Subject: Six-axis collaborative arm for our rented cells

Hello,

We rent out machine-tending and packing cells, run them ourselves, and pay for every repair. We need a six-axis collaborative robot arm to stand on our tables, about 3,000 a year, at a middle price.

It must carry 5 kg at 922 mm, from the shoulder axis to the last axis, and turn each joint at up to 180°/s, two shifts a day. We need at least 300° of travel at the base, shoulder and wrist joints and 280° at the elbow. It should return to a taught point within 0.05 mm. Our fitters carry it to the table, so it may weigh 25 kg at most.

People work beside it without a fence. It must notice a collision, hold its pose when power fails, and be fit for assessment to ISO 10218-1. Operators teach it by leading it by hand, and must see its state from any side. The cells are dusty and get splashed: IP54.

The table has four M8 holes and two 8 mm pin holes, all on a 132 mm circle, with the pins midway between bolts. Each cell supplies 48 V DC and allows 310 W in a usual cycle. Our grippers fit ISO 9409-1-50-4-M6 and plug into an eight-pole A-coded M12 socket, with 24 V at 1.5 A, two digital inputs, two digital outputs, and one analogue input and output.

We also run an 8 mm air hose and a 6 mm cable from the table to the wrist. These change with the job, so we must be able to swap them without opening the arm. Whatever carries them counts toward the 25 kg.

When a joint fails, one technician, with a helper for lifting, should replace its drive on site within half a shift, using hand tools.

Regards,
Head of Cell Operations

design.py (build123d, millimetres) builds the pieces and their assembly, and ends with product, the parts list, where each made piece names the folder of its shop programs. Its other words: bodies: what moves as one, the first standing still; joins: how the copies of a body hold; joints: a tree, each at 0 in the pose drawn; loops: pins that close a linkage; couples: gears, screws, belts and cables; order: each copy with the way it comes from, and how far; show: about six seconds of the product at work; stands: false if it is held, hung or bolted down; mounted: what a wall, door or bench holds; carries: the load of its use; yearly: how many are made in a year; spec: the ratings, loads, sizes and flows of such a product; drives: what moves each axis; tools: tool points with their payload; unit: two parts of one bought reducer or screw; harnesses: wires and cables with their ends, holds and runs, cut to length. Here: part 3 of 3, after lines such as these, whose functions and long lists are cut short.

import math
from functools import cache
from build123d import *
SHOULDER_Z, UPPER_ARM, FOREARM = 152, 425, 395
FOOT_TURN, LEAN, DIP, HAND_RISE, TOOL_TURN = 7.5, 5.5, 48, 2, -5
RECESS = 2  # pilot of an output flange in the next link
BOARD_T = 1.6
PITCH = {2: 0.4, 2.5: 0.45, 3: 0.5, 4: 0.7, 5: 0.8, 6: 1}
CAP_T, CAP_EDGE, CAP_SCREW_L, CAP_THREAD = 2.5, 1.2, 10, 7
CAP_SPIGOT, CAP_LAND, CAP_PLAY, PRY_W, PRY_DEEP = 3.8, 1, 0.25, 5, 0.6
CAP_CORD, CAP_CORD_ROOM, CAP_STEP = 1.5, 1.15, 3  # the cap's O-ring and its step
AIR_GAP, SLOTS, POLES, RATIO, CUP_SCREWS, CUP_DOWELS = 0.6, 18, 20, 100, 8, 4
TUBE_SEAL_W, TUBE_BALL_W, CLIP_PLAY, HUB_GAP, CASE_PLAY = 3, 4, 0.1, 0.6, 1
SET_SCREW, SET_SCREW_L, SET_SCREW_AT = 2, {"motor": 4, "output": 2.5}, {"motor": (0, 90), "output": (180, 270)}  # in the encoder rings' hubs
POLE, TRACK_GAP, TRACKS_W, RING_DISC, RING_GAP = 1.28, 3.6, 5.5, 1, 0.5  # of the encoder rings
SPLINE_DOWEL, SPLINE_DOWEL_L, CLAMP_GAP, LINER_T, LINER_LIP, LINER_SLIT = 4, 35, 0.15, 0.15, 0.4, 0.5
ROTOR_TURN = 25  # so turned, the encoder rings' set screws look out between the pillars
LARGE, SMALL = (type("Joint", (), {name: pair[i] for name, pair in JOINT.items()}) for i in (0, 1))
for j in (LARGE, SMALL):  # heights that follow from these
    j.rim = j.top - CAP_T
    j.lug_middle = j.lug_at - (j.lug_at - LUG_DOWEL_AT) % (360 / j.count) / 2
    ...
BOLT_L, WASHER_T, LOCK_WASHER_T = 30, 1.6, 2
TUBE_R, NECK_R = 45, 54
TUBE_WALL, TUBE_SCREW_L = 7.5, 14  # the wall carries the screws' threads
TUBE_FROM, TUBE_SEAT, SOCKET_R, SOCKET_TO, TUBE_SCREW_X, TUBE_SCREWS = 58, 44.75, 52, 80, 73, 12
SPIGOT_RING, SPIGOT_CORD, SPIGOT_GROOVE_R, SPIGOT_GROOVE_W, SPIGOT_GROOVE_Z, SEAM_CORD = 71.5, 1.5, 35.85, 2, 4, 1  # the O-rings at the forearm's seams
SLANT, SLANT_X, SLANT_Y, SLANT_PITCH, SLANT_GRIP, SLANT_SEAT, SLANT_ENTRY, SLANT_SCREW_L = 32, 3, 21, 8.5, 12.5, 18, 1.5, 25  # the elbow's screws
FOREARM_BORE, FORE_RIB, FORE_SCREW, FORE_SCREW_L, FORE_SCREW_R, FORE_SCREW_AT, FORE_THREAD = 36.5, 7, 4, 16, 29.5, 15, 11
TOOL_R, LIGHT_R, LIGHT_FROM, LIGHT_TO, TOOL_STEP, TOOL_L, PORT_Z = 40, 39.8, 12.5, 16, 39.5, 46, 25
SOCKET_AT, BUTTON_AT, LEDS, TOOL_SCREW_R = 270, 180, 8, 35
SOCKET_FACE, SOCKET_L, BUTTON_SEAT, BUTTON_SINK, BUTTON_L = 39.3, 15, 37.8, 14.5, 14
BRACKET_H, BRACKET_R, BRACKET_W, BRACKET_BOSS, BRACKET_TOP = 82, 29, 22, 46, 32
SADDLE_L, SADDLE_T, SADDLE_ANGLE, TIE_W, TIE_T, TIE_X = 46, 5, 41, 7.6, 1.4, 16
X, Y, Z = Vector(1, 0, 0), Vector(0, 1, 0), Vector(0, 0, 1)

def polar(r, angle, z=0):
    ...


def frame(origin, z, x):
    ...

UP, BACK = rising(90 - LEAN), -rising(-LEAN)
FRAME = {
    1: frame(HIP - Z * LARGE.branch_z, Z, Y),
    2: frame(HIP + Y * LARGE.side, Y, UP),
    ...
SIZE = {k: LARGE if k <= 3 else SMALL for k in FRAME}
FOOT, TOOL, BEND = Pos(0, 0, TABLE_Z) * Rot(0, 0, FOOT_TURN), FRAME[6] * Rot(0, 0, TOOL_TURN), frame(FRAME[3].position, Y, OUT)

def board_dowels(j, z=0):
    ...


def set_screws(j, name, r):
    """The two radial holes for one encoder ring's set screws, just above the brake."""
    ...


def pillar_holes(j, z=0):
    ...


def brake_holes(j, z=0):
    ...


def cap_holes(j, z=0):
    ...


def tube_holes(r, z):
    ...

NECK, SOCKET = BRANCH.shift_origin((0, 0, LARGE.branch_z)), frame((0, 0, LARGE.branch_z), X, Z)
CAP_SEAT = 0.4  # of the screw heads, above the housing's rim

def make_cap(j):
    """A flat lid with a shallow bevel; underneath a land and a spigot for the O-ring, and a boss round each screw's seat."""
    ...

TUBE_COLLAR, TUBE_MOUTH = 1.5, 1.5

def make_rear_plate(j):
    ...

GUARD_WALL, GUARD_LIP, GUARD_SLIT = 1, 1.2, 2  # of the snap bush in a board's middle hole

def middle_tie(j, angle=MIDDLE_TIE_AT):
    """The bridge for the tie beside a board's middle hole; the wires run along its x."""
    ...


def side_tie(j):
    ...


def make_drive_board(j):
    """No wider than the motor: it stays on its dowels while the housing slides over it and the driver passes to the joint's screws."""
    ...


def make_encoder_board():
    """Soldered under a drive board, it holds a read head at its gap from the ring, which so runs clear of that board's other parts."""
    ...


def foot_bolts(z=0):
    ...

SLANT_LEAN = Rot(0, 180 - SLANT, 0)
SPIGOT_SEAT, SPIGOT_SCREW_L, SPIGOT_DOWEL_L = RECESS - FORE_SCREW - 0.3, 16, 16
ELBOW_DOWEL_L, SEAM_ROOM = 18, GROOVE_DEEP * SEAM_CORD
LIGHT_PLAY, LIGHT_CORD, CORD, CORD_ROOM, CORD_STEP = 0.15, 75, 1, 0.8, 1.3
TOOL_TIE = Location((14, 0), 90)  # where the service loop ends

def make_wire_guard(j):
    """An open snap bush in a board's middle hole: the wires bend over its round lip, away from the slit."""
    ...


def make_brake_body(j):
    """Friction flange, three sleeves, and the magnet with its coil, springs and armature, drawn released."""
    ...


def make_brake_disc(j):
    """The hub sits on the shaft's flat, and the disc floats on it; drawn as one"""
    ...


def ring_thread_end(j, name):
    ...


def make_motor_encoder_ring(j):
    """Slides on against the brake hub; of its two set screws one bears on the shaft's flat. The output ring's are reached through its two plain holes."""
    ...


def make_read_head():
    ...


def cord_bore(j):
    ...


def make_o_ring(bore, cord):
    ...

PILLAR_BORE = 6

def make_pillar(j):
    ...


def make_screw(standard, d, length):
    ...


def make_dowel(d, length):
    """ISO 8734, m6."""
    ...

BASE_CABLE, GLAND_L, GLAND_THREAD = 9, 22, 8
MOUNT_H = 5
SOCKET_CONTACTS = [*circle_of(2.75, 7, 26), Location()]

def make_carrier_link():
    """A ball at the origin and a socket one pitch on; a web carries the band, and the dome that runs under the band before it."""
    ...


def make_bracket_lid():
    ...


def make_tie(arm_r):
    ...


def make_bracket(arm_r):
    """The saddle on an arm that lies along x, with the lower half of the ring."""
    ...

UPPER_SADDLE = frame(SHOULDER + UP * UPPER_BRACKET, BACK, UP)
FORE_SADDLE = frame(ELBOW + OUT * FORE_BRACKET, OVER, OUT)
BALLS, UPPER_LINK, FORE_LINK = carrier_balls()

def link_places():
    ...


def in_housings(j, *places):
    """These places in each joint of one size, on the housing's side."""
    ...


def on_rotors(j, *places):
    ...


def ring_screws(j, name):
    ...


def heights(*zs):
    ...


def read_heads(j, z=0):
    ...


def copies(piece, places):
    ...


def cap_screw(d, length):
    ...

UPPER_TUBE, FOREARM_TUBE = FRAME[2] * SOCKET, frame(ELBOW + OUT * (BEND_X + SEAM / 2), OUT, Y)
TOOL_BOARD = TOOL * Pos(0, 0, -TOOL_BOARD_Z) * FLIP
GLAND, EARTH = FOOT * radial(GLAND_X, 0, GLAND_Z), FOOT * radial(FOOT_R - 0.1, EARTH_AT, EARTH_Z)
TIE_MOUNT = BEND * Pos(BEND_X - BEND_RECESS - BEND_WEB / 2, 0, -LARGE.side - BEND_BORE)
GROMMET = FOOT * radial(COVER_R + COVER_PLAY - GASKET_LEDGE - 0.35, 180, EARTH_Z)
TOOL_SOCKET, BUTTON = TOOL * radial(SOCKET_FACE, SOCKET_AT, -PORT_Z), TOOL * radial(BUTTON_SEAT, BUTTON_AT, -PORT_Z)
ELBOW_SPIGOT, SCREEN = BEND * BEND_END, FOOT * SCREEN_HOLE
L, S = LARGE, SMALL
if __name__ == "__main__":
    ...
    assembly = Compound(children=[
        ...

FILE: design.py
        *copies(make_rear_plate(S), in_housings(S)),  # Small rear plate

        *copies(make_dowel(S.board_dowel + S.pin_oversize, S.board_dowel_l), in_housings(S, *board_dowels(S, S.plate_z))),  # Small board dowel
        *copies(make_pillar(S), in_housings(S, *pillar_holes(S, S.plate_top))),  # Small pillar
        *copies(make_brake_body(S), in_housings(S)),  # Small brake
        *copies(make_brake_disc(S), on_rotors(S)),  # Small brake disc
        *copies(cap_screw(S.pin, S.brake_screw_l), in_housings(S, *brake_holes(S, S.brake_top - S.pin))),  # Small brake screw
        *copies(make_motor_encoder_ring(S), on_rotors(S)),  # Small motor encoder ring
        *copies(make_screw("ISO4026", SET_SCREW, SET_SCREW_L["motor"]), ring_screws(S, "motor")),  # Small motor ring screw
        *copies(make_drive_board(S), in_housings(S, *heights(S.board_z))),  # Small drive board
        *copies(make_read_head(), in_housings(S, *read_heads(S, S.head_z))),  # Small encoder read head
        *copies(make_wire_guard(S), in_housings(S, *heights(S.board_z))),  # Small wire guard
        *copies(make_screw("ISO7380", S.pin, 6), in_housings(S, *pillar_holes(S, S.board_z + BOARD_T))),  # Small board screw
        *copies(make_o_ring(cord_bore(S), CAP_CORD), in_housings(S, *heights(S.rim - (CAP_LAND + CAP_STEP) / 2))),  # Small cap O-ring
        *copies(make_cap(S), in_housings(S, *heights(S.rim))),  # Small cap
        *copies(make_screw("ISO7380", S.cap_screw, CAP_SCREW_L), in_housings(S, *cap_holes(S, S.rim + CAP_SEAT))),  # Small cap screw
        *copies(make_encoder_board(), [place for j in (L, S) for place in in_housings(j, *read_heads(j, j.encoder_board_z))]),  # Encoder board
        UPPER_SADDLE * make_bracket(TUBE_R),  # Upper arm bracket-1
        FORE_SADDLE * make_bracket(S.r),  # Forearm bracket-1
        UPPER_SADDLE * Pos(0, 0, BRACKET_H) * make_bracket_lid(),  # Upper arm bracket lid-1
        FORE_SADDLE * Pos(0, 0, BRACKET_H) * make_bracket_lid(),  # Forearm bracket lid-1
        *copies(make_tie(TUBE_R), [UPPER_SADDLE * Pos(x, 0, 0) * Rot(0, 0, 180) for x in (-TIE_X, TIE_X)]),  # Upper arm tie
        *copies(make_tie(S.r), [FORE_SADDLE * Pos(x, 0, 0) * Rot(0, 0, 180) for x in (-TIE_X, TIE_X)]),  # Forearm tie
        *copies(make_carrier_link(), link_places()),  # Carrier link
    ])


# ---- The product
WHITE, BLACK, STEEL, STAINLESS, ALUMINIUM = "#eeede8 paint", "#141414 plastic", "steel", "stainless steel", "aluminium"
A380, AL6061 = "aluminium A380", "aluminium 6061-T6"
SEALING = "A2-70 self-sealing"  # a captive O-ring under the head
LINKS = ["base", "shoulder", "upper arm", "forearm", "wrist", "hand", "tool"]
HOUSING = {1: "Shoulder housing-1", 2: "Arm housing-1", 3: "Arm housing-2", 4: "Wrist housing-1", 5: "Wrist housing-2", 6: "Wrist housing-3"}
HOUSED = {k: LINKS[k if k <= 2 else k - 1] for k in FRAME}  # J1 and J2 ride in the link that they move
DRIVEN = {k: LINKS[k - 1 if k <= 2 else k] for k in FRAME}
TRAVEL = {1: (-175, 175), 2: (-265, 85), 3: (-160, 160), 4: (-85, 265), 5: (-175, 175), 6: (-175, 175)}  # about each joint's z
POSE = {1: 45 - FOOT_TURN, 2: -90 - LEAN, 3: LEAN - 90 - DIP, 4: 90 - DIP - HAND_RISE, 5: -90, 6: TOOL_TURN}
# Held level with its load, the arm asks 112 N m of J2, 46 of J3 and 10 of J4. The gears pass 80% of the motors' torque.
# A brake stop of the loaded, stretched arm puts 165 N m on J2's gear (195 with its losses). The cups' screws alone hold 230 and 34 N m
# by friction, and their dowels alone the gears' peaks at under 300 MPa in shear. The large circular spline's dowels alone hold its momentary torque at 200 MPa.
# The gears' thrust, 300 and 100 N at their momentary torque, goes either way into the clamped rear bearing; the wave washer only preloads the front one.
RATINGS = dict(
    gear=("25, 100 to 1, 140 N m average, 204 peak, 369 momentary", "14, 100 to 1, 14 N m average, 36 peak, 70 momentary"), gear_grams=((190, 50, 126), (45, 13, 27)),
    motor=("85 x 16, 48 V, 1.6 N m, 3000 rpm", "50 x 8, 48 V, 0.25 N m, 3000 rpm"), motor_grams=((202, 180, 117), (40, 43, 22)), rated=(128, 14), peak=(150, 28),
    amps=(9.7, 2.4), wire=("AWG16", "AWG20"), lead_r=(38.3, 22.1), motor_lead=(78, 50), sensor_lead=(57, 48), brake_lead=(38, 37), bundle_h=(4, 3.2),
    brake=(1.8, 0.3), brake_watts=(6, 4), preload=(75, 30),
    ball=("thin section bearing 6806, 30 x 42 x 7, radial, 2.9 kN, clearance C3", "thin section bearing 6704, 20 x 27 x 4, radial, 0.73 kN, clearance C3"),
    tube_ball=("thin section bearing 6703, 17 x 23 x 4, radial, 0.66 kN", "thin section bearing 6700, 10 x 15 x 4, radial, 0.44 kN"),
)
for name, pair in RATINGS.items():
    for j, value in zip((LARGE, SMALL), pair):
        setattr(j, name, value)


def xyz(v):
    return [round(c, 4) for c in v]


def spot(place, *point):
    """A point of a placed piece, in the product's frame."""
    return xyz((place * Pos(*point or [(0, 0, 0)])).position)


def way(place, direction=Z):
    return xyz((place * Pos(direction)).position - place.position)


def named(name, count, first=0):
    return [f"{name}-{first + i + 1}" for i in range(count)]


def all_of(k, name, count):
    """The copies of a piece in joint k."""
    return named(f"{SIZE[k].size} {name}", count, (k - 1) % 3 * count)


def of(k, *names):
    return [all_of(k, name, 1)[0] for name in names]


def made(name, material, finish):
    return {name: {"folder": name.lower().replace(" ", "_"), "material": material, "finish": finish}}


def bought(name, sold_as, material, finish, **more):
    return {name: {"bought": sold_as, "material": material, "finish": finish, **more}}


def screw(name, standard, d, length, finish="blackened steel", kind="12.9 with locking patch"):
    return {name: {"bought": f"{standard} M{d}x{length} {kind}", "finish": finish}}


def dowel(name, d, length, oversize=0):
    return bought(name, f"hardened dowel pin ISO 8734, {d} m6 x {length}" + (f", {oversize} oversize" if oversize else ""), "bearing steel", STEEL)


def wire_guard(name, j):
    return bought(name, f"open nylon snap bush for a {2 * (j.tube_bore + GUARD_WALL):g} mm hole in a {BOARD_T} panel", "PA6", "white plastic", flexible=True)


def thread(male, d, start, length, pitch=None):
    """From start along -z."""
    return {"male": male, "d": d, "pitch": pitch or PITCH[d], "from": xyz(start), "to": xyz(start - Z * length)}


def ring_threads(j, name):
    deep = ring_thread_end(j, name) - j.ring_bore[name]
    return [{"male": False, "d": SET_SCREW, "pitch": PITCH[SET_SCREW], "from": spot(hole, 0, 0, deep), "to": spot(hole)} for hole in set_screws(j, name, j.ring_bore[name])]


def o_ring(name, bore, cord):
    return bought(name, f"ORING {bore}x{cord}", "rubber NBR", "black rubber")


def joint_pieces(j):
    """The output bearing with its seal, the output seal and the encoder rings are ordered to size."""
    gear, motor = f"strain wave reducer, hollow cup component set {j.gear}", f"frameless servo motor {j.motor}, with a 10k thermistor"
    cross = f"sealed crossed roller bearing with bolt holes {2 * j.pilot_r:g} x {2 * j.cross_r:g} x {j.cross_w}"
    brake = f"hollow spring-applied brake {j.brake} N m, 48 V {j.brake_watts} W, {2 * j.brake_r} x {j.brake_l}"
    pillar = [thread(True, j.pin, Z * 0, j.pillar_stud), thread(False, j.pin, Z * j.pillar_l, PILLAR_BORE)]
    rings = {name: f"magnetic nonius encoder ring {2 * r:g}, {j.pole_pairs[name]} and {j.pole_pairs[name] - 1} pole pairs, on a hub of bore {2 * j.ring_bore[name]:g}" for name, r in (("motor", j.motor_ring), ("output", j.output_ring))}
    s = j.size
    return {
        **made(f"{s} output flange", "steel C45", "blackened steel"),
        **made(f"{s} cable tube", "steel C45", STEEL),
        **made(f"{s} gear case", AL6061, ALUMINIUM),
        **made(f"{s} motor case", A380, ALUMINIUM),
        **made(f"{s} rear plate", A380, ALUMINIUM),
        **made(f"{s} motor shaft", "steel C45", STEEL),
        **made(f"{s} bearing retainer", "steel DC01", "zinc steel"),
        **made(f"{s} drive board", "FR4", "green"),
        **made(f"{s} cap", "PC-ABS", "#eeede8 plastic"),
        **bought(f"{s} output bearing outer ring", cross, "bearing steel", STEEL),
        **bought(f"{s} output bearing seal", f"slim rotary lip seal {2 * j.roller_r - 1:g} x {2 * j.cross_seal_r:g} x {j.cross_seal_w}, nbr", "rubber NBR", "black rubber"),
        **o_ring(f"{s} gear O-ring", j.gear_ring, j.gear_cord),
        **bought(f"{s} output bearing inner ring", cross, "bearing steel", STEEL),
        **bought(f"{s} circular spline", gear, "ductile iron", STEEL, grams=j.gear_grams[0]),
        **bought(f"{s} flexspline", gear, "alloy steel", STEEL, grams=j.gear_grams[1]),
        **bought(f"{s} wave generator", gear, "bearing steel", STEEL, grams=j.gear_grams[2]),
        **bought(f"{s} stator", motor, "laminated silicon steel", STEEL, grams=j.motor_grams[0]),
        **bought(f"{s} windings", motor, "copper, potted", "copper", grams=j.motor_grams[1]),
        **bought(f"{s} rotor", motor, "steel ring with neodymium magnets", "nickel", grams=j.motor_grams[2]),
        **bought(f"{s} motor bearing outer ring", j.ball, "bearing steel", STEEL),
        **bought(f"{s} motor bearing inner ring", j.ball, "bearing steel", STEEL),
        **bought(f"{s} wave washer", f"wave spring washer {2 * j.ball_r - 0.4:g} x {2 * j.washer_bore:g} x {j.washer_t}, {2 * j.washer_h:g} high when free, {j.preload} N", "spring steel", "blackened steel", flexible=True),
        **bought(f"{s} shaft seal", f"rotary shaft seal {2 * j.journal:g} x {2 * j.seal_r:g} x {j.seal_w}, nbr", "rubber NBR", "black rubber"),
        **bought(f"{s} output seal", f"slim rotary lip seal {2 * j.flange_r:g} x {2 * j.lip_seal_r:g} x {j.lip_seal_w}, nbr", "rubber NBR", "black rubber"),
        **bought(f"{s} tube seal", f"rotary shaft seal {2 * j.tube_r:g} x {2 * j.tube_seal_r:g} x {TUBE_SEAL_W}, nbr", "rubber NBR", "black rubber"),
        **bought(f"{s} tube bearing outer ring", j.tube_ball, "bearing steel", STEEL),
        **bought(f"{s} tube bearing inner ring", j.tube_ball, "bearing steel", STEEL),
        **bought(f"{s} circlip", f"circlip DIN 471, {2 * j.cam_r:g} x {j.clip_t}", "spring steel", "blackened steel", flexible=True),
        **bought(f"{s} snap ring", f"shaft snap ring SW {2 * j.journal:g} x {j.snap_t}", "spring steel", "blackened steel", flexible=True),
        **dowel(f"{s} cup dowel", j.cup_dowel, j.cup_dowel_l, j.pin_oversize),
        **dowel(f"{s} flange dowel", j.dowel, j.dowel_l),
        **dowel(f"{s} housing dowel", j.dowel, j.dowel_l),
        **dowel(f"{s} board dowel", j.board_dowel, j.board_dowel_l, j.pin_oversize),
        **wire_guard(f"{s} wire guard", j),
        **bought(f"{s} brake", brake, "steel", "zinc steel"),
        **bought(f"{s} brake disc", brake, "steel", "blackened steel"),
        **bought(f"{s} motor encoder ring", rings["motor"], ALUMINIUM, "black anodised aluminium", threads=ring_threads(j, "motor")),
        **bought(f"{s} output encoder ring", rings["output"], "stainless steel", "blackened steel", threads=ring_threads(j, "output")),
        **bought(f"{s} encoder read head", f"magnetic nonius encoder read head, two Hall lines {TRACK_GAP} apart for poles of {POLE}, SPI, 5 V, DFN-16 5 x 5", "epoxy", BLACK, grams=0.1),
        **bought(f"{s} pillar", f"male-female hexagon standoff M{j.pin} x {j.pillar_l} + {j.pillar_stud}, brass", "brass", "brass", threads=pillar),
        **o_ring(f"{s} cap O-ring", cord_bore(j), CAP_CORD),
        **screw(f"{s} flange screw", "ISO4762", j.screw, j.flange_screw_l),
        **screw(f"{s} housing screw", "ISO4762", j.screw, j.housing_screw_l),
        **screw(f"{s} cup screw", "ISO4762", j.cup_screw, j.cup_screw_l),
        **screw(f"{s} gear screw", "ISO4762", j.screw, j.gear_screw_l),
        **screw(f"{s} retainer screw", "ISO4762", j.retainer_screw, j.retainer_screw_l, kind="8.8 with locking patch"),
        **screw(f"{s} motor ring screw", "ISO4026", SET_SCREW, SET_SCREW_L["motor"], kind="45H with locking patch"),
        **screw(f"{s} output ring screw", "ISO4026", SET_SCREW, SET_SCREW_L["output"], kind="45H with locking patch"),
        **screw(f"{s} brake screw", "ISO4762", j.pin, j.brake_screw_l),
        **screw(f"{s} board screw", "ISO7380", j.pin, 6),
        **screw(f"{s} cap screw", "ISO7380", j.cap_screw, CAP_SCREW_L, STAINLESS, SEALING),
    }


def bracket_pieces(arm):
    clip = f"latching clip for a size 40 cable carrier, on a saddle for a {2 * ARMS[arm]} mm arm"
    return {**bought(f"{arm} bracket", clip, "PA6", "#1f1f21 plastic"), **bought(f"{arm} bracket lid", clip, "PA6", "#1f1f21 plastic")}


ARMS = {"Upper arm": TUBE_R, "Forearm": SMALL.r}
M12_SOCKET = "M12 A-coded 8-pole panel socket, 30 V 2 A"
PIECES = {
    **made("Foot", A380, WHITE),
    **made("Foot cover", "aluminium 5052-H32", ALUMINIUM),
    **made("Foot gasket", "foam", "black rubber"),
    **made("Shoulder housing", A380, WHITE),
    **made("Arm housing", A380, WHITE),
    **made("Wrist housing", A380, WHITE),
    **made("Upper arm tube", AL6061, WHITE),
    **made("Collar", "TPE", "#9298a1 plastic"),
    **made("Elbow bend", "aluminium A356", WHITE),  # A356-T6, for the seats of the elbow screws; the foundry heat-treats it
    **made("Forearm tube", AL6061, WHITE),
    **made("Wrist spigot", AL6061, ALUMINIUM),
    **made("Elbow spigot", AL6061, ALUMINIUM),
    **made("Tool hub", AL6061, "anodised aluminium"),
    **made("Tool body", AL6061, "anodised aluminium"),
    **made("Light ring", "PC", "frosted clear"),
    **made("Tool board", "FR4", "green"),
    **joint_pieces(LARGE),
    **joint_pieces(SMALL),
    **made("Encoder board", "FR4", "green"),
    **dowel("Large spline dowel", SPLINE_DOWEL, SPLINE_DOWEL_L),
    **bought("Small tube liner", f"thin-wall PTFE sleeve {2 * SMALL.tube_bore} x {LINER_T}, slit, flared at both ends", "PTFE", "white plastic", flexible=True),
    **o_ring("Spigot O-ring", SPIGOT_RING, SPIGOT_CORD),
    **o_ring("Seam O-ring", SPIGOT_RING, SEAM_CORD),
    **bought("Cable gland", "brass EMC cable gland M16 x 1.5 for 5 to 10 mm, with a screen contact, IP68", "brass", "nickel", threads=[thread(True, 16, Z * 0, GLAND_THREAD, 1.5)]),
    **bought("Grommet", "sealing sleeve grommet for a 2.9 mm wire in a 7 mm hole", "rubber NBR", "black rubber"),
    **bought("Tie mount", "bond-on cable tie mount 8 x 8 x 5", "PA6", "white plastic"),
    **bought("Tool O-ring", f"ORING {LIGHT_CORD}x{CORD}", "silicone", "white rubber"),
    **bought("Tool socket", M12_SOCKET, "brass", "nickel", threads=[thread(True, 14, Z * 0, SOCKET_L, 1)]),
    **bought("Tool socket insert", M12_SOCKET, "PA6", BLACK),
    **bought("Button", "sealed push button M12 x 0.75, 24 V 0.1 A", "stainless steel", STAINLESS, grams=6, threads=[thread(True, 12, Z * 0, 10, 0.75)]),
    **bought("Carrier link", "link of a three-axis ball-and-socket cable carrier, size 40", "PA6", BLACK),
    **bracket_pieces("Upper arm"),
    **bracket_pieces("Forearm"),
    **bought("Upper arm tie", "cable tie 7.6 x 370, nylon, 540 N", "PA6", BLACK, flexible=True),
    **bought("Forearm tie", "cable tie 7.6 x 300, nylon, 540 N", "PA6", BLACK, flexible=True),
    **bought("Foot washer", "small washer ISO 7092, 8.4 x 15 x 1.6", "stainless steel", STAINLESS),
    **bought("Lock washer", "lock washer DIN 7980, 8.1 x 12.7 x 2", "stainless steel", STAINLESS),
    **screw("Foot bolt", "ISO4762", 8, BOLT_L, STAINLESS, "A2-70"),
    **screw("Cover screw", "ISO7380", 3, 6, STAINLESS, SEALING),
    **screw("Earth screw", "ISO4762", 4, 6, STAINLESS, "A2-70 serrated"),
    **screw("Screen screw", "ISO4762", 3, 6, STAINLESS, "A2-70 serrated"),
    **screw("Tube screw", "ISO10642", 5, TUBE_SCREW_L),
    **screw("Forearm screw", "ISO4762", FORE_SCREW, FORE_SCREW_L),
    **screw("Spigot screw", "ISO4762", SMALL.screw, SPIGOT_SCREW_L),
    **screw("Elbow screw", "ISO4762", FORE_SCREW, SLANT_SCREW_L),
    **dowel("Tube dowel", SMALL.dowel, SMALL.dowel_l),
    **dowel("Elbow dowel", SMALL.dowel, ELBOW_DOWEL_L),
    **dowel("Spigot dowel", SMALL.dowel, SPIGOT_DOWEL_L),
    **wire_guard("Tool wire guard", SMALL),
    **screw("Tool board screw", "ISO7380", 2.5, 6),
    **screw("Tool body screw", "ISO4762", 3, 25, STAINLESS, SEALING),
}


def encoder_boards(k):
    return named("Encoder board", 2, 2 * (k - 1))


def housed_parts(k):
    j = SIZE[k]
    singles = of(k, "output seal", "output bearing outer ring", "output bearing seal", "gear case", "circular spline", "motor case", "shaft seal", "stator", "windings", "wave washer",
                 "bearing retainer", "rear plate", "brake", "drive board", "cap O-ring", "cap")
    counts = {"motor bearing outer ring": 2, "encoder read head": 2, "wire guard": 1, "pillar": j.pillars, "housing dowel": 1, "board dowel": 2, "gear O-ring": 3, "spline dowel": j.spline_dowels,
              "housing screw": j.count, "gear screw": j.count, "retainer screw": 3, "brake screw": 3, "board screw": j.pillars, "cap screw": 4}
    return [HOUSING[k], *singles, *encoder_boards(k), *[copy for name, count in counts.items() for copy in all_of(k, name, count)]]


def liners(k):
    return of(k, "tube liner") if SIZE[k] is SMALL else []


def output_parts(k):
    fasteners = all_of(k, "cup screw", CUP_SCREWS) + all_of(k, "cup dowel", CUP_DOWELS) + all_of(k, "flange screw", SIZE[k].count) + all_of(k, "output ring screw", 2)
    return of(k, "output flange", "flange dowel", "cable tube", "output bearing inner ring", "tube bearing inner ring", "flexspline", "output encoder ring") + fasteners + liners(k)


def rotor_parts(k):
    singles = of(k, "motor shaft", "rotor", "wave generator", "circlip", "snap ring", "tube seal", "tube bearing outer ring", "brake disc", "motor encoder ring")
    return singles + all_of(k, "motor bearing inner ring", 2) + all_of(k, "motor ring screw", 2)


def joint_joins(k):
    pressed = {
        "motor shaft": of(k, "wave generator", "tube seal", "tube bearing outer ring") + all_of(k, "motor bearing inner ring", 2),
        "cable tube": of(k, "output flange", "output bearing inner ring", "flexspline"),
        "output flange": of(k, "flange dowel") + all_of(k, "cup dowel", CUP_DOWELS),
        "gear case": of(k, "housing dowel") + all_of(k, "spline dowel", SIZE[k].spline_dowels), "output bearing outer ring": of(k, "output bearing seal"),
        "motor case": of(k, "shaft seal"), "rear plate": all_of(k, "board dowel", 2),
    }
    return [
        *[[copy, *of(k, seat), "press"] for seat, fitted in pressed.items() for copy in fitted],
        [*of(k, "output seal"), HOUSING[k], "press"], [*of(k, "wire guard", "drive board"), "snap"], *[[liner, *of(k, "cable tube"), "snap"] for liner in liners(k)],
        [*of(k, "rotor", "motor shaft"), "glue"], [*of(k, "stator", "motor case"), "glue"],  # retaining compound for 180 C; it fills the gap and passes the stator's heat
        *[[head, board, "solder"] for head, board in zip(all_of(k, "encoder read head", 2), encoder_boards(k))],
        *[[board, *of(k, "drive board"), "solder"] for board in encoder_boards(k)],
    ]


CARRIER = named("Carrier link", len(BALLS) - 1)
OUTWARD = [*range(UPPER_LINK, -1, -1), *range(UPPER_LINK + 1, len(CARRIER))]  # from the upper arm's bracket
CARRIER_GRAMS = 600  # with its brackets: an estimate
CROWN = UPPER_LINK + 24  # the ball over the elbow
CLAMPED = {i: arm for middle, arm in ((UPPER_LINK, "upper arm"), (FORE_LINK, "forearm")) for i in (middle - 1, middle)}


def carrier_body(i):
    return CLAMPED.get(i, f"carrier {i + 1}")


def carrier_ball(i):
    """The ball between link i and the one before it."""
    return {"type": "ball", "at": xyz(BALLS[i]), "axis": xyz((BALLS[i + 1] - BALLS[i]).normalized())}


def carrier_joint(i):
    """Between the brackets the links follow the elbow; the two ends hang loose."""
    on = i + 1 if i < UPPER_LINK or CROWN <= i < FORE_LINK else i - 1
    play = {"range": [-15, 15]} if UPPER_LINK < i < FORE_LINK else {"slack": True}
    return {"name": f"ball {i + 1}", "on": carrier_body(on), "moves": carrier_body(i), **carrier_ball(max(i, on)), **play}


BODIES = {
    "base": ["Foot-1"],
    "shoulder": [],
    "upper arm": ["Upper arm tube-1", *named("Tube screw", 2 * TUBE_SCREWS), *named("Tube dowel", 2), *named("Collar", 2), "Upper arm bracket-1", "Upper arm bracket lid-1", *named("Upper arm tie", 2)],
    "forearm": ["Elbow bend-1", "Tie mount-1", "Forearm tube-1", "Wrist spigot-1", "Elbow dowel-1", "Spigot dowel-1", *named("Forearm screw", 2 * SMALL.count), *named("Spigot screw", SMALL.count),
                "Elbow spigot-1", *named("Elbow screw", 4), *named("Spigot O-ring", 2), *named("Seam O-ring", 2), "Forearm bracket-1", "Forearm bracket lid-1", *named("Forearm tie", 2)],
    "wrist": [],
    "hand": [],
    "tool": ["Tool hub-1", "Tool board-1", "Tool wire guard-1", "Light ring-1", "Tool O-ring-1", "Tool body-1", "Tool socket-1", "Tool socket insert-1", "Button-1", *named("Tool board screw", 4), *named("Tool body screw", LEDS)],
    **{f"J{k} rotor": rotor_parts(k) for k in FRAME},
}
for k in FRAME:
    BODIES[HOUSED[k]] += housed_parts(k)
    BODIES[DRIVEN[k]] += output_parts(k)
for i, link in enumerate(CARRIER):
    BODIES.setdefault(carrier_body(i), []).append(link)


# ---- Order of assembly
def put(what, place=None, travel=0):
    """These copies come along the z of a place; with a negative travel, from below."""
    step = {"put": [what] if isinstance(what, str) else what}
    return step if place is None else {**step, "from": way(place, Z * math.copysign(1, travel)), "travel": abs(travel)}


def group(name, *steps):
    return {"group": name, "steps": list(steps)}


def cartridge(k):
    """The finished motor, and gear, brake, encoders and board, stacked on the output flange, to be run in and calibrated on the bench.
    The tube's bearing is pressed into the bare shaft, which stands on an anvil; the cable tube slips through it as the motor goes on."""
    j, axis = SIZE[k], FRAME[k]
    front, rear = map(list, zip(all_of(k, "motor bearing inner ring", 2), all_of(k, "motor bearing outer ring", 2)))
    on_bearing, under_spline, on_spline = all_of(k, "gear O-ring", 3)
    stacked = lambda *stack: [put(what, axis, j.top) for what in stack if what]
    from_below = lambda *stack: [put(what, axis, -j.top) for what in stack if what]
    tightened = [put(copy, axis * Rot(0, 0, ROTOR_TURN) * hole, j.r) for name in SET_SCREW_AT for copy, hole in zip(all_of(k, f"{name} ring screw", 2), set_screws(j, name, j.r))]
    return [
        group(f"J{k} shaft", put(of(k, "motor shaft")), *stacked(of(k, "tube bearing inner ring", "tube bearing outer ring"), of(k, "rotor")), *from_below(front, of(k, "tube seal"))),
        group(f"J{k} plate", put(of(k, "rear plate")), *from_below(rear, of(k, "bearing retainer")), *stacked(all_of(k, "retainer screw", 3), all_of(k, "board dowel", 2))),
        group(
            f"J{k} motor", put(of(k, "motor case")), *stacked(of(k, "stator", "windings")), *from_below(of(k, "shaft seal")),
            *stacked(of(k, "wave washer"), f"@J{k} shaft", f"@J{k} plate", of(k, "snap ring"), all_of(k, "pillar", j.pillars)), *from_below(of(k, "wave generator"), of(k, "circlip"))),
        group(f"J{k} bearing", put(of(k, "output bearing inner ring", "output bearing outer ring")), put(of(k, "output bearing seal"), axis, -10)),
        group(f"J{k} board", put(of(k, "drive board")), put(encoder_boards(k), axis, -10), put(all_of(k, "encoder read head", 2), axis, -10), put(of(k, "wire guard"), axis, 20)),
        group(
            f"J{k} cartridge", put(of(k, "output flange")), *from_below(of(k, "flange dowel"), of(k, "cable tube"), liners(k)),
            *stacked(f"@J{k} bearing", of(k, "flexspline"), all_of(k, "cup dowel", CUP_DOWELS), all_of(k, "cup screw", CUP_SCREWS), on_bearing),
            *stacked(of(k, "gear case"), of(k, "housing dowel"), all_of(k, "spline dowel", j.spline_dowels), under_spline, of(k, "circular spline"), on_spline, f"@J{k} motor"),
            *from_below(all_of(k, "gear screw", j.count)),
            *stacked(of(k, "brake", "brake disc"), all_of(k, "brake screw", 3), of(k, "motor encoder ring"), of(k, "output encoder ring")),
            *tightened, *stacked(f"@J{k} board", all_of(k, "board screw", j.pillars))),
    ]


def output_seal(k):
    return put(of(k, "output seal"), FRAME[k], -15)


def bolt_on(k):
    """A cartridge goes on the link at its output."""
    return [put(what, FRAME[k], SIZE[k].top) for what in (f"@J{k} cartridge", all_of(k, "flange screw", SIZE[k].count))]


def bolt_in(k):
    """The housing's screws go in from the cap end, past the board."""
    return put(all_of(k, "housing screw", SIZE[k].count), FRAME[k], SIZE[k].top)


def tube_screws(k):
    screws = named("Tube screw", TUBE_SCREWS, (k - 2) * TUBE_SCREWS)
    return [put(name, FRAME[k] * SOCKET * hole, 20) for name, hole in zip(screws, tube_holes(SOCKET_R, TUBE_SCREW_X))]


PARKED = {"aside": {"Collar-1": xyz(UP * 60), "Collar-2": xyz(-UP * 60)}}
ORDER = [
    *[step for k in FRAME for step in cartridge(k)],
    *[group(f"J{k} housing", put(HOUSING[k]), output_seal(k)) for k in (1, 4, 5, 6)],
    group(  # the bare housings are shrunk on, each down to its dowel; screws, collars and seals go to their places once all is cold
        "upper arm", put("Upper arm tube-1"), put("Tube dowel-1", UPPER_TUBE, -20), put("Tube dowel-2", UPPER_TUBE, 20), put("Collar-1", UPPER_TUBE, -50), put("Collar-2", UPPER_TUBE, 50),
        *[{**step, **PARKED} for step in (put(HOUSING[2], UPPER_TUBE, -40), put(HOUSING[3], UPPER_TUBE, 40), *tube_screws(2), *tube_screws(3))], output_seal(2), output_seal(3)),
    put("Foot-1"), put("Cable gland-1", GLAND, 20), put("Grommet-1", GROMMET, -10),
    *bolt_on(1), put("@J1 housing", FRAME[1], LARGE.top), bolt_in(1),
    *bolt_on(2), put("@upper arm", FRAME[2], LARGE.top), bolt_in(2),
    group("elbow spigot", put("Elbow spigot-1"), put("Spigot O-ring-1", FOREARM_TUBE, 15), put("Elbow dowel-1", FOREARM_TUBE, -30)),
    group("wrist spigot", put("Wrist spigot-1"), put("Spigot O-ring-2", FOREARM_TUBE, -15), put("Spigot dowel-1", FOREARM_TUBE, 30)),
    group("forearm", put("Forearm tube-1"), put("@wrist spigot", FOREARM_TUBE, 20), put(named("Forearm screw", SMALL.count, SMALL.count), FOREARM_TUBE, 30),
          put("Seam O-ring-2", FOREARM_TUBE, 10), put("@J4 housing", FOREARM_TUBE, 20), put(named("Spigot screw", SMALL.count), FOREARM_TUBE, -FOREARM),
          put("@elbow spigot", FOREARM_TUBE, -20), put(named("Forearm screw", SMALL.count), FOREARM_TUBE, -30), put("Seam O-ring-1", FOREARM_TUBE, -10)),
    group("elbow", put("Elbow bend-1"), put("Tie mount-1", FOREARM_TUBE, 30), put("@forearm", FOREARM_TUBE, 20), put(named("Elbow screw", 4), ELBOW_SPIGOT * SLANT_LEAN, 160), *bolt_on(3)),
    put("@elbow", FRAME[3], -LARGE.top), bolt_in(3),
    group("wrist", put("@J5 housing"), *bolt_on(4)), put("@wrist", FRAME[4], -SMALL.top), bolt_in(4),
    group("hand", put("@J6 housing"), *bolt_on(5)), put("@hand", FRAME[5], -SMALL.top), bolt_in(5),
    group("hub", put("Tool hub-1"), *bolt_on(6)), put("@hub", FRAME[6], -SMALL.top), bolt_in(6),
    put("Tool board-1", TOOL, -20), put("Tool wire guard-1", TOOL, -20), put(named("Tool board screw", 4), TOOL, -20), put("Light ring-1", TOOL, -20), put("Tool O-ring-1", TOOL, -20),
    group("tool body", put("Tool body-1"), put(["Tool socket-1", "Tool socket insert-1"], TOOL_SOCKET, 25), put("Button-1", BUTTON, 25)),
    put("@tool body", TOOL, -30), put(named("Tool body screw", LEDS), TOOL, -40), put("Earth screw-1", EARTH, 15),
    *[put(what, FRAME[k], 25) for k in FRAME for what in (of(k, "cap O-ring"), of(k, "cap"), all_of(k, "cap screw", 4))],
    put("Screen screw-1", SCREEN, 25), put("Foot gasket-1", FOOT, -20), put("Foot cover-1", FOOT, -20), put(named("Cover screw", 4), FOOT, -20),
    *[{"put": [f"{name}-{i + 1}"], "path": [[0, 0, 40], way(FOOT * hole, X * 120)]} for i, hole in enumerate(foot_bolts()) for name in ("Foot washer", "Lock washer", "Foot bolt")],
    put("Upper arm bracket-1", UPPER_SADDLE, 30), {**put(named("Upper arm tie", 2)), "in_place": "tied"},
    put("Forearm bracket-1", FORE_SADDLE, 30), {**put(named("Forearm tie", 2)), "in_place": "tied"},
    *[{**put(CARRIER[i]), "in_place": "threaded"} for i in OUTWARD],  # it comes snapped together, and is laid into the open brackets
    put("Upper arm bracket lid-1", UPPER_SADDLE, 40), put("Forearm bracket lid-1", FORE_SADDLE, 40),
]

# ---- Wiring
POWER, CONTROL = ("GND", "+48V"), ("BUS_A", "BUS_B", "GATE48", "BRAKE48")
SOCKET_PINS = ("AI", "AO", "DI0", "DI1", "TOOL24V", "DO0", "DO1", "GND")
BASE_CABLE_WAY = [(120, 9, 15), (139, 45, 7), (124, 90, 5), (85, 130, 5)]  # from the gland toward the control box, on the table
WRIST_LOOP = [(20, 5, -13), (20, 50, -13), (19, 100, -13), (15, 150, -12), (8, 190, -10)]
TOOL_LOOP = [(0, 0, 9), (6, 170, 17), (14, 210, 19), (19, 255, 18), (19, 300, 13), (16, 335, 7)]
MAIN_FUSE, WRIST_FUSE = 12, 5
TRUNK_AMPS = [MAIN_FUSE, MAIN_FUSE, MAIN_FUSE, WRIST_FUSE, 3.7, 2.3, 0.9]  # without end, into J1 to J6 and the tool
CONTROL_WIRES = [("white", 0.05), ("blue", 0.05), ("orange", 0.1), ("yellow", 0.65)]
TAILS = {  # free lengths from a tie to its power plug and its control plug
    ("Large", "J1"): (36, 36), ("Large", "J2"): (17, 36), ("Large", "J8"): (34, 36), ("Small", "J1"): (18, 30), ("Small", "J2"): (13, 31), ("Tool", "J1"): (16, 34),
}


def led(place, *points):
    return [spot(place, *point) for point in points]


def fitted(k):
    """The step at which joint k is in its housing."""
    return all_of(k, "housing screw", SIZE[k].count)[0]


def trunk_end(board, refs, tails, bridge, high, points, after, loop=()):
    """Where a trunk comes to a board: its two plugs, its tie, the way on from there, and the loop of its control wires."""
    plugs = [{"board": board, "ref": ref, "after": after, "keyed": "like sockets of a board are wired alike"} for ref in refs]
    tie = {"tie": board, "at": spot(bridge, 0, 0, BOARD_T + high), "along": way(bridge, X), "after": after}
    return {"plugs": plugs, "tails": ([tails[0]], [tails[1], *led(bridge, *loop)]), "tie": tie, "points": points}


def drive_end(k, refs, bridge, points, loop=()):
    j = SIZE[k]
    return trunk_end(of(k, "drive board")[0], refs, TAILS[j.size, refs[0]], FRAME[k] * Pos(0, 0, j.board_z) * bridge, j.bundle_h, led(FRAME[k], *points), fitted(k), loop)


def middle_way(k, power="J1"):
    """From a drive board down the cable tube and out of the output flange. Through the wrist's lined tubes the crimped contacts go bare, and then click into their housings."""
    j = SIZE[k]
    end = drive_end(k, (power, "J5"), middle_tie(j), [(0, 0, z) for z in (j.board_z - 8, j.floor_z, -RECESS - TUBE_COLLAR)])
    return end | {"plugs": [plug | {"fitted_in_place": j is SMALL} for plug in end["plugs"]]}


def service_loop(place, turns):
    """A slack turn round a joint's axis, through (r, angle, z): it winds up and opens as the joint turns, and so takes the twist off the wires in the tube."""
    return [tuple((place * Pos(polar(*point))).position) for point in turns]


def side_way(k, turns=()):
    """From a drive board down past its rim and out of the branch; in the wrist, by way of a service loop in the branch's mouth."""
    j, y = SIZE[k], SIZE[k].side_tie[1]
    x = math.sqrt((j.board_r + 4) ** 2 - y**2)
    down = service_loop(frame((j.side, 0, j.branch_z), X, Z), turns) or [(x + 2, 0.7 * y, j.branch_z + 12)]
    return drive_end(k, ("J2", "J6"), side_tie(j), [(x, y, j.board_z - 3), *down, (j.side - 5, 0, j.branch_z + 1)], loop=[(-9, -6, 11)])


def at_boards(**ends):
    """A harness's plugs and ties, and the runs between them."""
    plugs = {(side, f"{side} {kind}"): (plug, tail) for side, end in ends.items() for kind, plug, tail in zip(("power", "control"), end["plugs"], end["tails"])}
    return {"ends": {name: plug for (_, name), (plug, _) in plugs.items()}, "holds": {f"{side} tie": end["tie"] for side, end in ends.items()},
            "runs": [[f"{side} tie", *tail, name] for (side, name), (_, tail) in plugs.items()]}


def trunk_wires(power, control, amps, first_pin=1):
    """Fine-stranded PTFE wires that lie loose, so that each takes a joint's twist by itself; only the bus is a twisted pair."""
    size = LARGE.wire if amps > WRIST_FUSE else SMALL.wire
    cores = [[net, str(first_pin + i), str(1 + i), *kind] for i, (net, kind) in enumerate(zip(CONTROL, CONTROL_WIRES))]
    return {
        "wires": [[net, f"{power}.{pin}", f"far power.{pin}", f"{size} {colour} PTFE flex", amps] for pin, (net, colour) in enumerate(zip(POWER, ("black", "red")), 1)]
        + [[net, f"{control}.{a}", f"far control.{b}", f"AWG26 {colour} PTFE flex", load] for net, a, b, colour, load in cores[2:]],
        "cables": [{"kind": "2x0.05 twisted pair PTFE robot cable", "d": 1.3, "from": control, "to": "far control", "cores": cores[:2]}],
    }


def trunk(name, near, far, amps, length, **cover):
    """From board to board, tied with its joint at mid-travel. Its plugs pass the large cable tubes one after the other."""
    harness = at_boards(near=near, far=far)
    harness["runs"].append({"via": ["near tie", length, *near["points"], *far["points"][::-1], "far tie"], **cover})
    return {"name": name, "after": near["tie"]["after"], **harness, **trunk_wires("near power", "near control", amps)}


def forearm_trunk(twisting, still):
    """From J3's fused outlet; it is tied inside the bend, so that only its first stretch twists."""
    near, far = middle_way(3, "J8"), side_way(4)
    harness = trunk("Forearm", near, far, TRUNK_AMPS[3], twisting + still)
    harness["holds"]["mount"] = {"tie": "Tie mount-1", "at": spot(TIE_MOUNT, 0, 0, MOUNT_H + 2), "along": way(TIE_MOUNT, X)}
    harness["runs"][-1:] = [["near tie", twisting, *near["points"], *led(BEND, (20, 0, -LARGE.side)), "mount"], {"via": ["mount", still, *far["points"][::-1], "far tie"], "cover": "ties"}]
    harness["wires"][POWER.index("+48V")][0] = "WRIST48>+48V"
    return harness | {"after": "Tie mount-1"}

def base_cable():
    """A hybrid cable: the bus is a twisted pair in a screen of its own, whose drain wire is earthed in the foot; the gland earths the outer screen all round."""
    end = middle_way(1)
    board, inside = at_boards(far=end), trunk_wires("strip", "strip", TRUNK_AMPS[0], first_pin=3)
    *lying, far = led(FOOT, *BASE_CABLE_WAY)
    cores = zip((*POWER, *CONTROL, "PE", "SCREEN"), [("black", TRUNK_AMPS[0]), ("red", TRUNK_AMPS[0]), *[(f"{colour} 0.14 mm2", amps) for colour, amps in CONTROL_WIRES], ("green-yellow", 0), ("grey 0.25 mm2", 0)])
    return {
        "name": "Base cable", "after": fitted(1),
        "ends": {
            "box": {"by": "open", "at": far, "out": way(FOOT, polar(1, -45))},
            "strip": {"by": "strip", "at": spot(GLAND, 0, 0, -25), "along": way(GLAND, -Z)},
            "earth": {"on": "Earth screw-1", "by": "ring M4", "at": spot(EARTH), "out": way(EARTH, Y), "row": way(EARTH), "after": "Earth screw-1"},
            "screen": {"on": "Screen screw-1", "by": "ring M3", "at": spot(SCREEN), "out": way(SCREEN, -X), "row": way(SCREEN), "after": "Screen screw-1"},
            **board["ends"],
        },
        "holds": {"gland": {"by": "Cable gland-1", "at": spot(GLAND, 0, 0, 12), "along": way(GLAND)},
                  "grommet": {"by": "Grommet-1", "at": spot(GROMMET), "along": way(GROMMET)}, **board["holds"]},
        "runs": [
            ["box", 195, *lying[::-1], "gland", 37, "strip"],
            ["strip", 215, *end["points"][::-1], "far tie"], *board["runs"],
            ["strip", 125, *led(FOOT, (0, -12, 14)), "grommet", 19.5, "earth"],
            ["strip", 34, "screen"],
        ],
        "cables": [{"kind": "8x1.5 screened hybrid robot cable with a screened twisted pair", "d": BASE_CABLE, "from": "box", "to": "strip", "cores": [[net, str(pin), str(pin), *kind] for pin, (net, kind) in enumerate(cores, 1)]}, *inside["cables"]],
        "wires": [*inside["wires"], ["PE", "strip.7", "earth.1", "AWG16 green-yellow flex"], ["SCREEN", "strip.8", "screen.1", "AWG22 grey flex"]],
    }


def leads(k, name, unit, ref, start, out, angle, length, wires, aside=0):
    """A motor's or a brake's own leads come up through a notch of the board."""
    j, across = SIZE[k], polar(1, angle + 90)
    lead = {"on": of(k, unit)[0], "by": "lead", "at": spot(FRAME[k], *start + across * aside), "out": way(FRAME[k], out), "row": way(FRAME[k], across)}
    points = led(FRAME[k], *[polar(j.board_r - 1, angle, j.board_z + rise) + across * aside for rise in (-1, 3)])
    return {"name": f"J{k} {name}", "after": all_of(k, "board screw", j.pillars)[0], "ends": {"unit": lead, "board": {"board": of(k, "drive board")[0], "ref": ref}},
            "runs": [["unit", length, *points, "board"]], "wires": [[net, f"unit.{pin}", f"board.{pin}", kind, amps] for pin, (net, kind, amps) in enumerate(wires, 1)]}


def joint_leads(k):
    j = SIZE[k]
    phases = [(net, f"{j.wire} {colour} PTFE", j.amps) for net, colour in zip("UVW", ("red", "yellow", "black"))]
    sensor = [(net, "AWG28 white PTFE", 0.001) for net in ("T_MOTOR", "GND")]
    coil = [(net, f"AWG26 {colour} PTFE", round(j.brake_watts / 48, 2)) for net, colour in (("COIL", "red"), ("BRAKE", "blue"))]
    end_turns = polar(j.lead_r, j.motor_at, j.stack_z + j.stack + j.end_turns)
    return [
        leads(k, "windings", "windings", "J3", end_turns, Z, j.motor_at, j.motor_lead, phases, aside=1.2),
        leads(k, "thermistor", "windings", "J7", end_turns, Z, j.motor_at, j.sensor_lead, sensor, aside=-3.5),
        leads(k, "brake", "brake", "J4", polar(j.brake_r, j.brake_at, j.brake_top - 4), polar(1, j.brake_at), j.brake_at, j.brake_lead, coil),
    ]


def tool_leads(name, ref, on, place, deep, length, wires, pins, points=()):
    end = {"on": on, "by": "solder", "at": spot(place, 0, 0, -deep), "out": way(place, -Z), "pins": {str(pin): spot(place, *at + Z * -deep) for pin, at in enumerate(pins, 1)}}
    return {"name": name, "after": "Light ring-1", "ends": {"port": end, "board": {"board": "Tool board-1", "ref": ref}}, "runs": [["port", length, *led(TOOL_BOARD, *points), "board"]],
            "wires": [[net, f"port.{pin}", f"board.{pin}", f"AWG26 {colour} PTFE", amps] for pin, (net, colour, amps) in enumerate(wires, 1)]}


TOOL_WAY = trunk_end("Tool board-1", ("J1", "J4"), TAILS["Tool", "J1"], TOOL_BOARD * TOOL_TIE, SMALL.bundle_h, service_loop(TOOL_BOARD, TOOL_LOOP[::-1]), "Tool board screw-1", loop=[(12, -4, 11)])
SOCKET_WIRES = [(net, colour, 1.5 if net in ("TOOL24V", "GND") else 0.1) for net, colour in zip(SOCKET_PINS, ("white", "brown", "green", "yellow", "grey", "pink", "blue", "red"))]

# Rails, all from the control box, which also holds their fuses and the braking resistor
#   +48V: a 1000 W supply, 21 A for the seconds of a move, behind a slow 12 A fuse; AWG16 and XT30 plugs (15 A, 30 A briefly) to J1, J2 and J3 (sockets J1, J2).
#     J2 and J3 lifting the full load at full speed draw 14 A for a second; a usual cycle takes 310 W at most.
#     The wrist and the tool hang behind a 5 A fuse on J3's board (J8), on AWG20 and Nano-Fit plugs (6 A).
#   GATE48, 0.1 A, and BRAKE48, 0.65 A: two lines behind 1 A fuses, which run with the RS-485 pair (J5, J6); this has a TVS array at every socket, and ends in 120 ohms at the tool.
#   On each drive board, 12 V for the gate drivers from GATE48 alone, and 5 V 0.3 A from +48V for the encoders, and from that 3.3 V for the controller.
#   On the tool board, 24 V 1.5 A from +48V for the socket, behind a 2 A fuse, and 3.3 V 0.3 A. The controller switches and watches the 24 V;
#     the two outputs limit their own current, the analogue pins have a resistor or a clamp, and every pin has a suppressor.
# Each motor hangs on its board's bridge (J3: MR30, 15 A, for 11.4 A at peak torque; in the wrist Nano-Fit, 6 A, for 4.8 A), its thermistor on J7,
#   and each brake on BRAKE48 through that board's switch and 0.5 A fuse (J4). A second thermistor lies beside the bridge.
# Both encoders' read heads sit on encoder boards, which are soldered under the drive board. Socket and button reach the tool board (J2, J3). There is no fan.
# The stop button works a two-channel safety relay in the control box: the drives ramp down, then its contacts open +48V, GATE48 and BRAKE48, each by itself.
#   No motor can feed the last two, so the bridges go dead and the brakes close whatever a joint's controller or brake switch does.
HARNESSES = [
    base_cable(),
    trunk("Shoulder", side_way(1), middle_way(2), TRUNK_AMPS[1], 210),
    trunk("Upper arm", side_way(2), side_way(3), TRUNK_AMPS[2], 455, cover="ties"),
    forearm_trunk(275, 330),
    trunk("Wrist", middle_way(4), side_way(5, WRIST_LOOP), TRUNK_AMPS[4], 203),
    trunk("Hand", middle_way(5), side_way(6, WRIST_LOOP), TRUNK_AMPS[5], 203),
    trunk("Tool", middle_way(6), TOOL_WAY, TRUNK_AMPS[6], 182),
    *[harness for k in FRAME for harness in joint_leads(k)],
    tool_leads("Socket", "J2", "Tool socket insert-1", TOOL_SOCKET, SOCKET_L, 50, SOCKET_WIRES, [hole.position for hole in SOCKET_CONTACTS], [(-7, 11, 12), (-14, 1, 8), (-8, -7, 12)]),
    tool_leads("Button", "J3", "Button-1", BUTTON, BUTTON_L, 42, [("BUTTON", "white", 0.01), ("GND", "black", 0.01)], [Y * 2, Y * -2]),
]

product = {
    "name": "Six-axis collaborative robot arm, 5 kg",
    "yearly": 3000,
    "pieces": PIECES,
    "bodies": BODIES,
    "joins": [
        *[join for k in FRAME for join in joint_joins(k)],
        *[["Upper arm tube-1", HOUSING[k], "press"] for k in (2, 3)],
        *[[pin, "Upper arm tube-1", "press"] for pin in named("Tube dowel", 2)],
        ["Elbow dowel-1", "Elbow spigot-1", "press"], ["Spigot dowel-1", "Wrist spigot-1", "press"], ["Tool wire guard-1", "Tool board-1", "snap"],
        ["Tie mount-1", "Elbow bend-1", "glue"], ["Light ring-1", "Tool hub-1", "glue"], ["Grommet-1", "Foot-1", "press"],
        ["Tool socket insert-1", "Tool socket-1", "press"], ["Tool socket-1", "Tool body-1", "glue"],  # thread locker, which also seals
        *[[tie, f"{arm} {part}-1", "tie"] for arm in ARMS for tie in named(f"{arm} tie", 2) for part in ("tube", "bracket")],
        *[[CARRIER[i], f"{arm.capitalize()} bracket-1", "clamp"] for i, arm in CLAMPED.items()],
    ],
    "joints": [
        *[{"name": f"J{k}", "type": "hinge", "on": LINKS[k - 1], "moves": LINKS[k], "at": spot(FRAME[k]), "axis": way(FRAME[k]), "range": [end - POSE[k] for end in TRAVEL[k]]} for k in FRAME],
        *[{"name": f"J{k} rotor", "type": "hinge", "on": HOUSED[k], "moves": f"J{k} rotor", "at": spot(FRAME[k], 0, 0, SIZE[k].stack_z), "axis": way(FRAME[k])} for k in FRAME],
        *[carrier_joint(i) for i in sorted(OUTWARD, key=lambda i: min(abs(i - held) for held in CLAMPED)) if i not in CLAMPED],
    ],
    "loops": [{"between": [carrier_body(CROWN - 1), carrier_body(CROWN)], **carrier_ball(CROWN)}],
    "couples": [{"follows": f"J{k} rotor", "drive": f"J{k}", "ratio": RATIO if k <= 2 else -RATIO, "between": of(k, "wave generator", "flexspline"), "unit": True} for k in FRAME],
    "drives": [{"joint": f"J{k}", "by": of(k, "stator", "rotor"), "rated": SIZE[k].rated, "peak": SIZE[k].peak, "speed": 180, "brake": True} for k in FRAME],
    "tools": [{"on": "Tool body-1", "at": spot(TOOL, 0, 0, -TOOL_L), "payload_kg": 5}],
    "harnesses": HARNESSES,
    "order": ORDER,
    "show": [
        {"light": True, "seconds": 0.3},
        {"move": {"J2": -5, "J3": 37, "J4": 32}, "seconds": 1},
        {"move": {"J1": -180, "J6": 90}, "seconds": 1.6},
        {"move": {"J2": -30, "J4": 7, "J5": -45, "J6": -90}, "seconds": 1.2},
        {"move": {"J1": 0, "J2": -5, "J4": 32, "J5": 0, "J6": 0}, "seconds": 1.6},
        {"move": {"J2": 0, "J3": 0, "J4": 0}, "seconds": 1},
    ],
    "carries": [{"on": ["Tool body-1"], "newtons": 49}],
    "stands": False,
    "mounted": ["Foot-1", *named("Foot bolt", 4)],
    "spec": {"grams": 22000 + CARRIER_GRAMS, "volts": 48, "watts": 310, "ip": 54, "mates": [["Foot-1", "PCD 132"], ["Tool body-1", "PCD 50"]]},
}
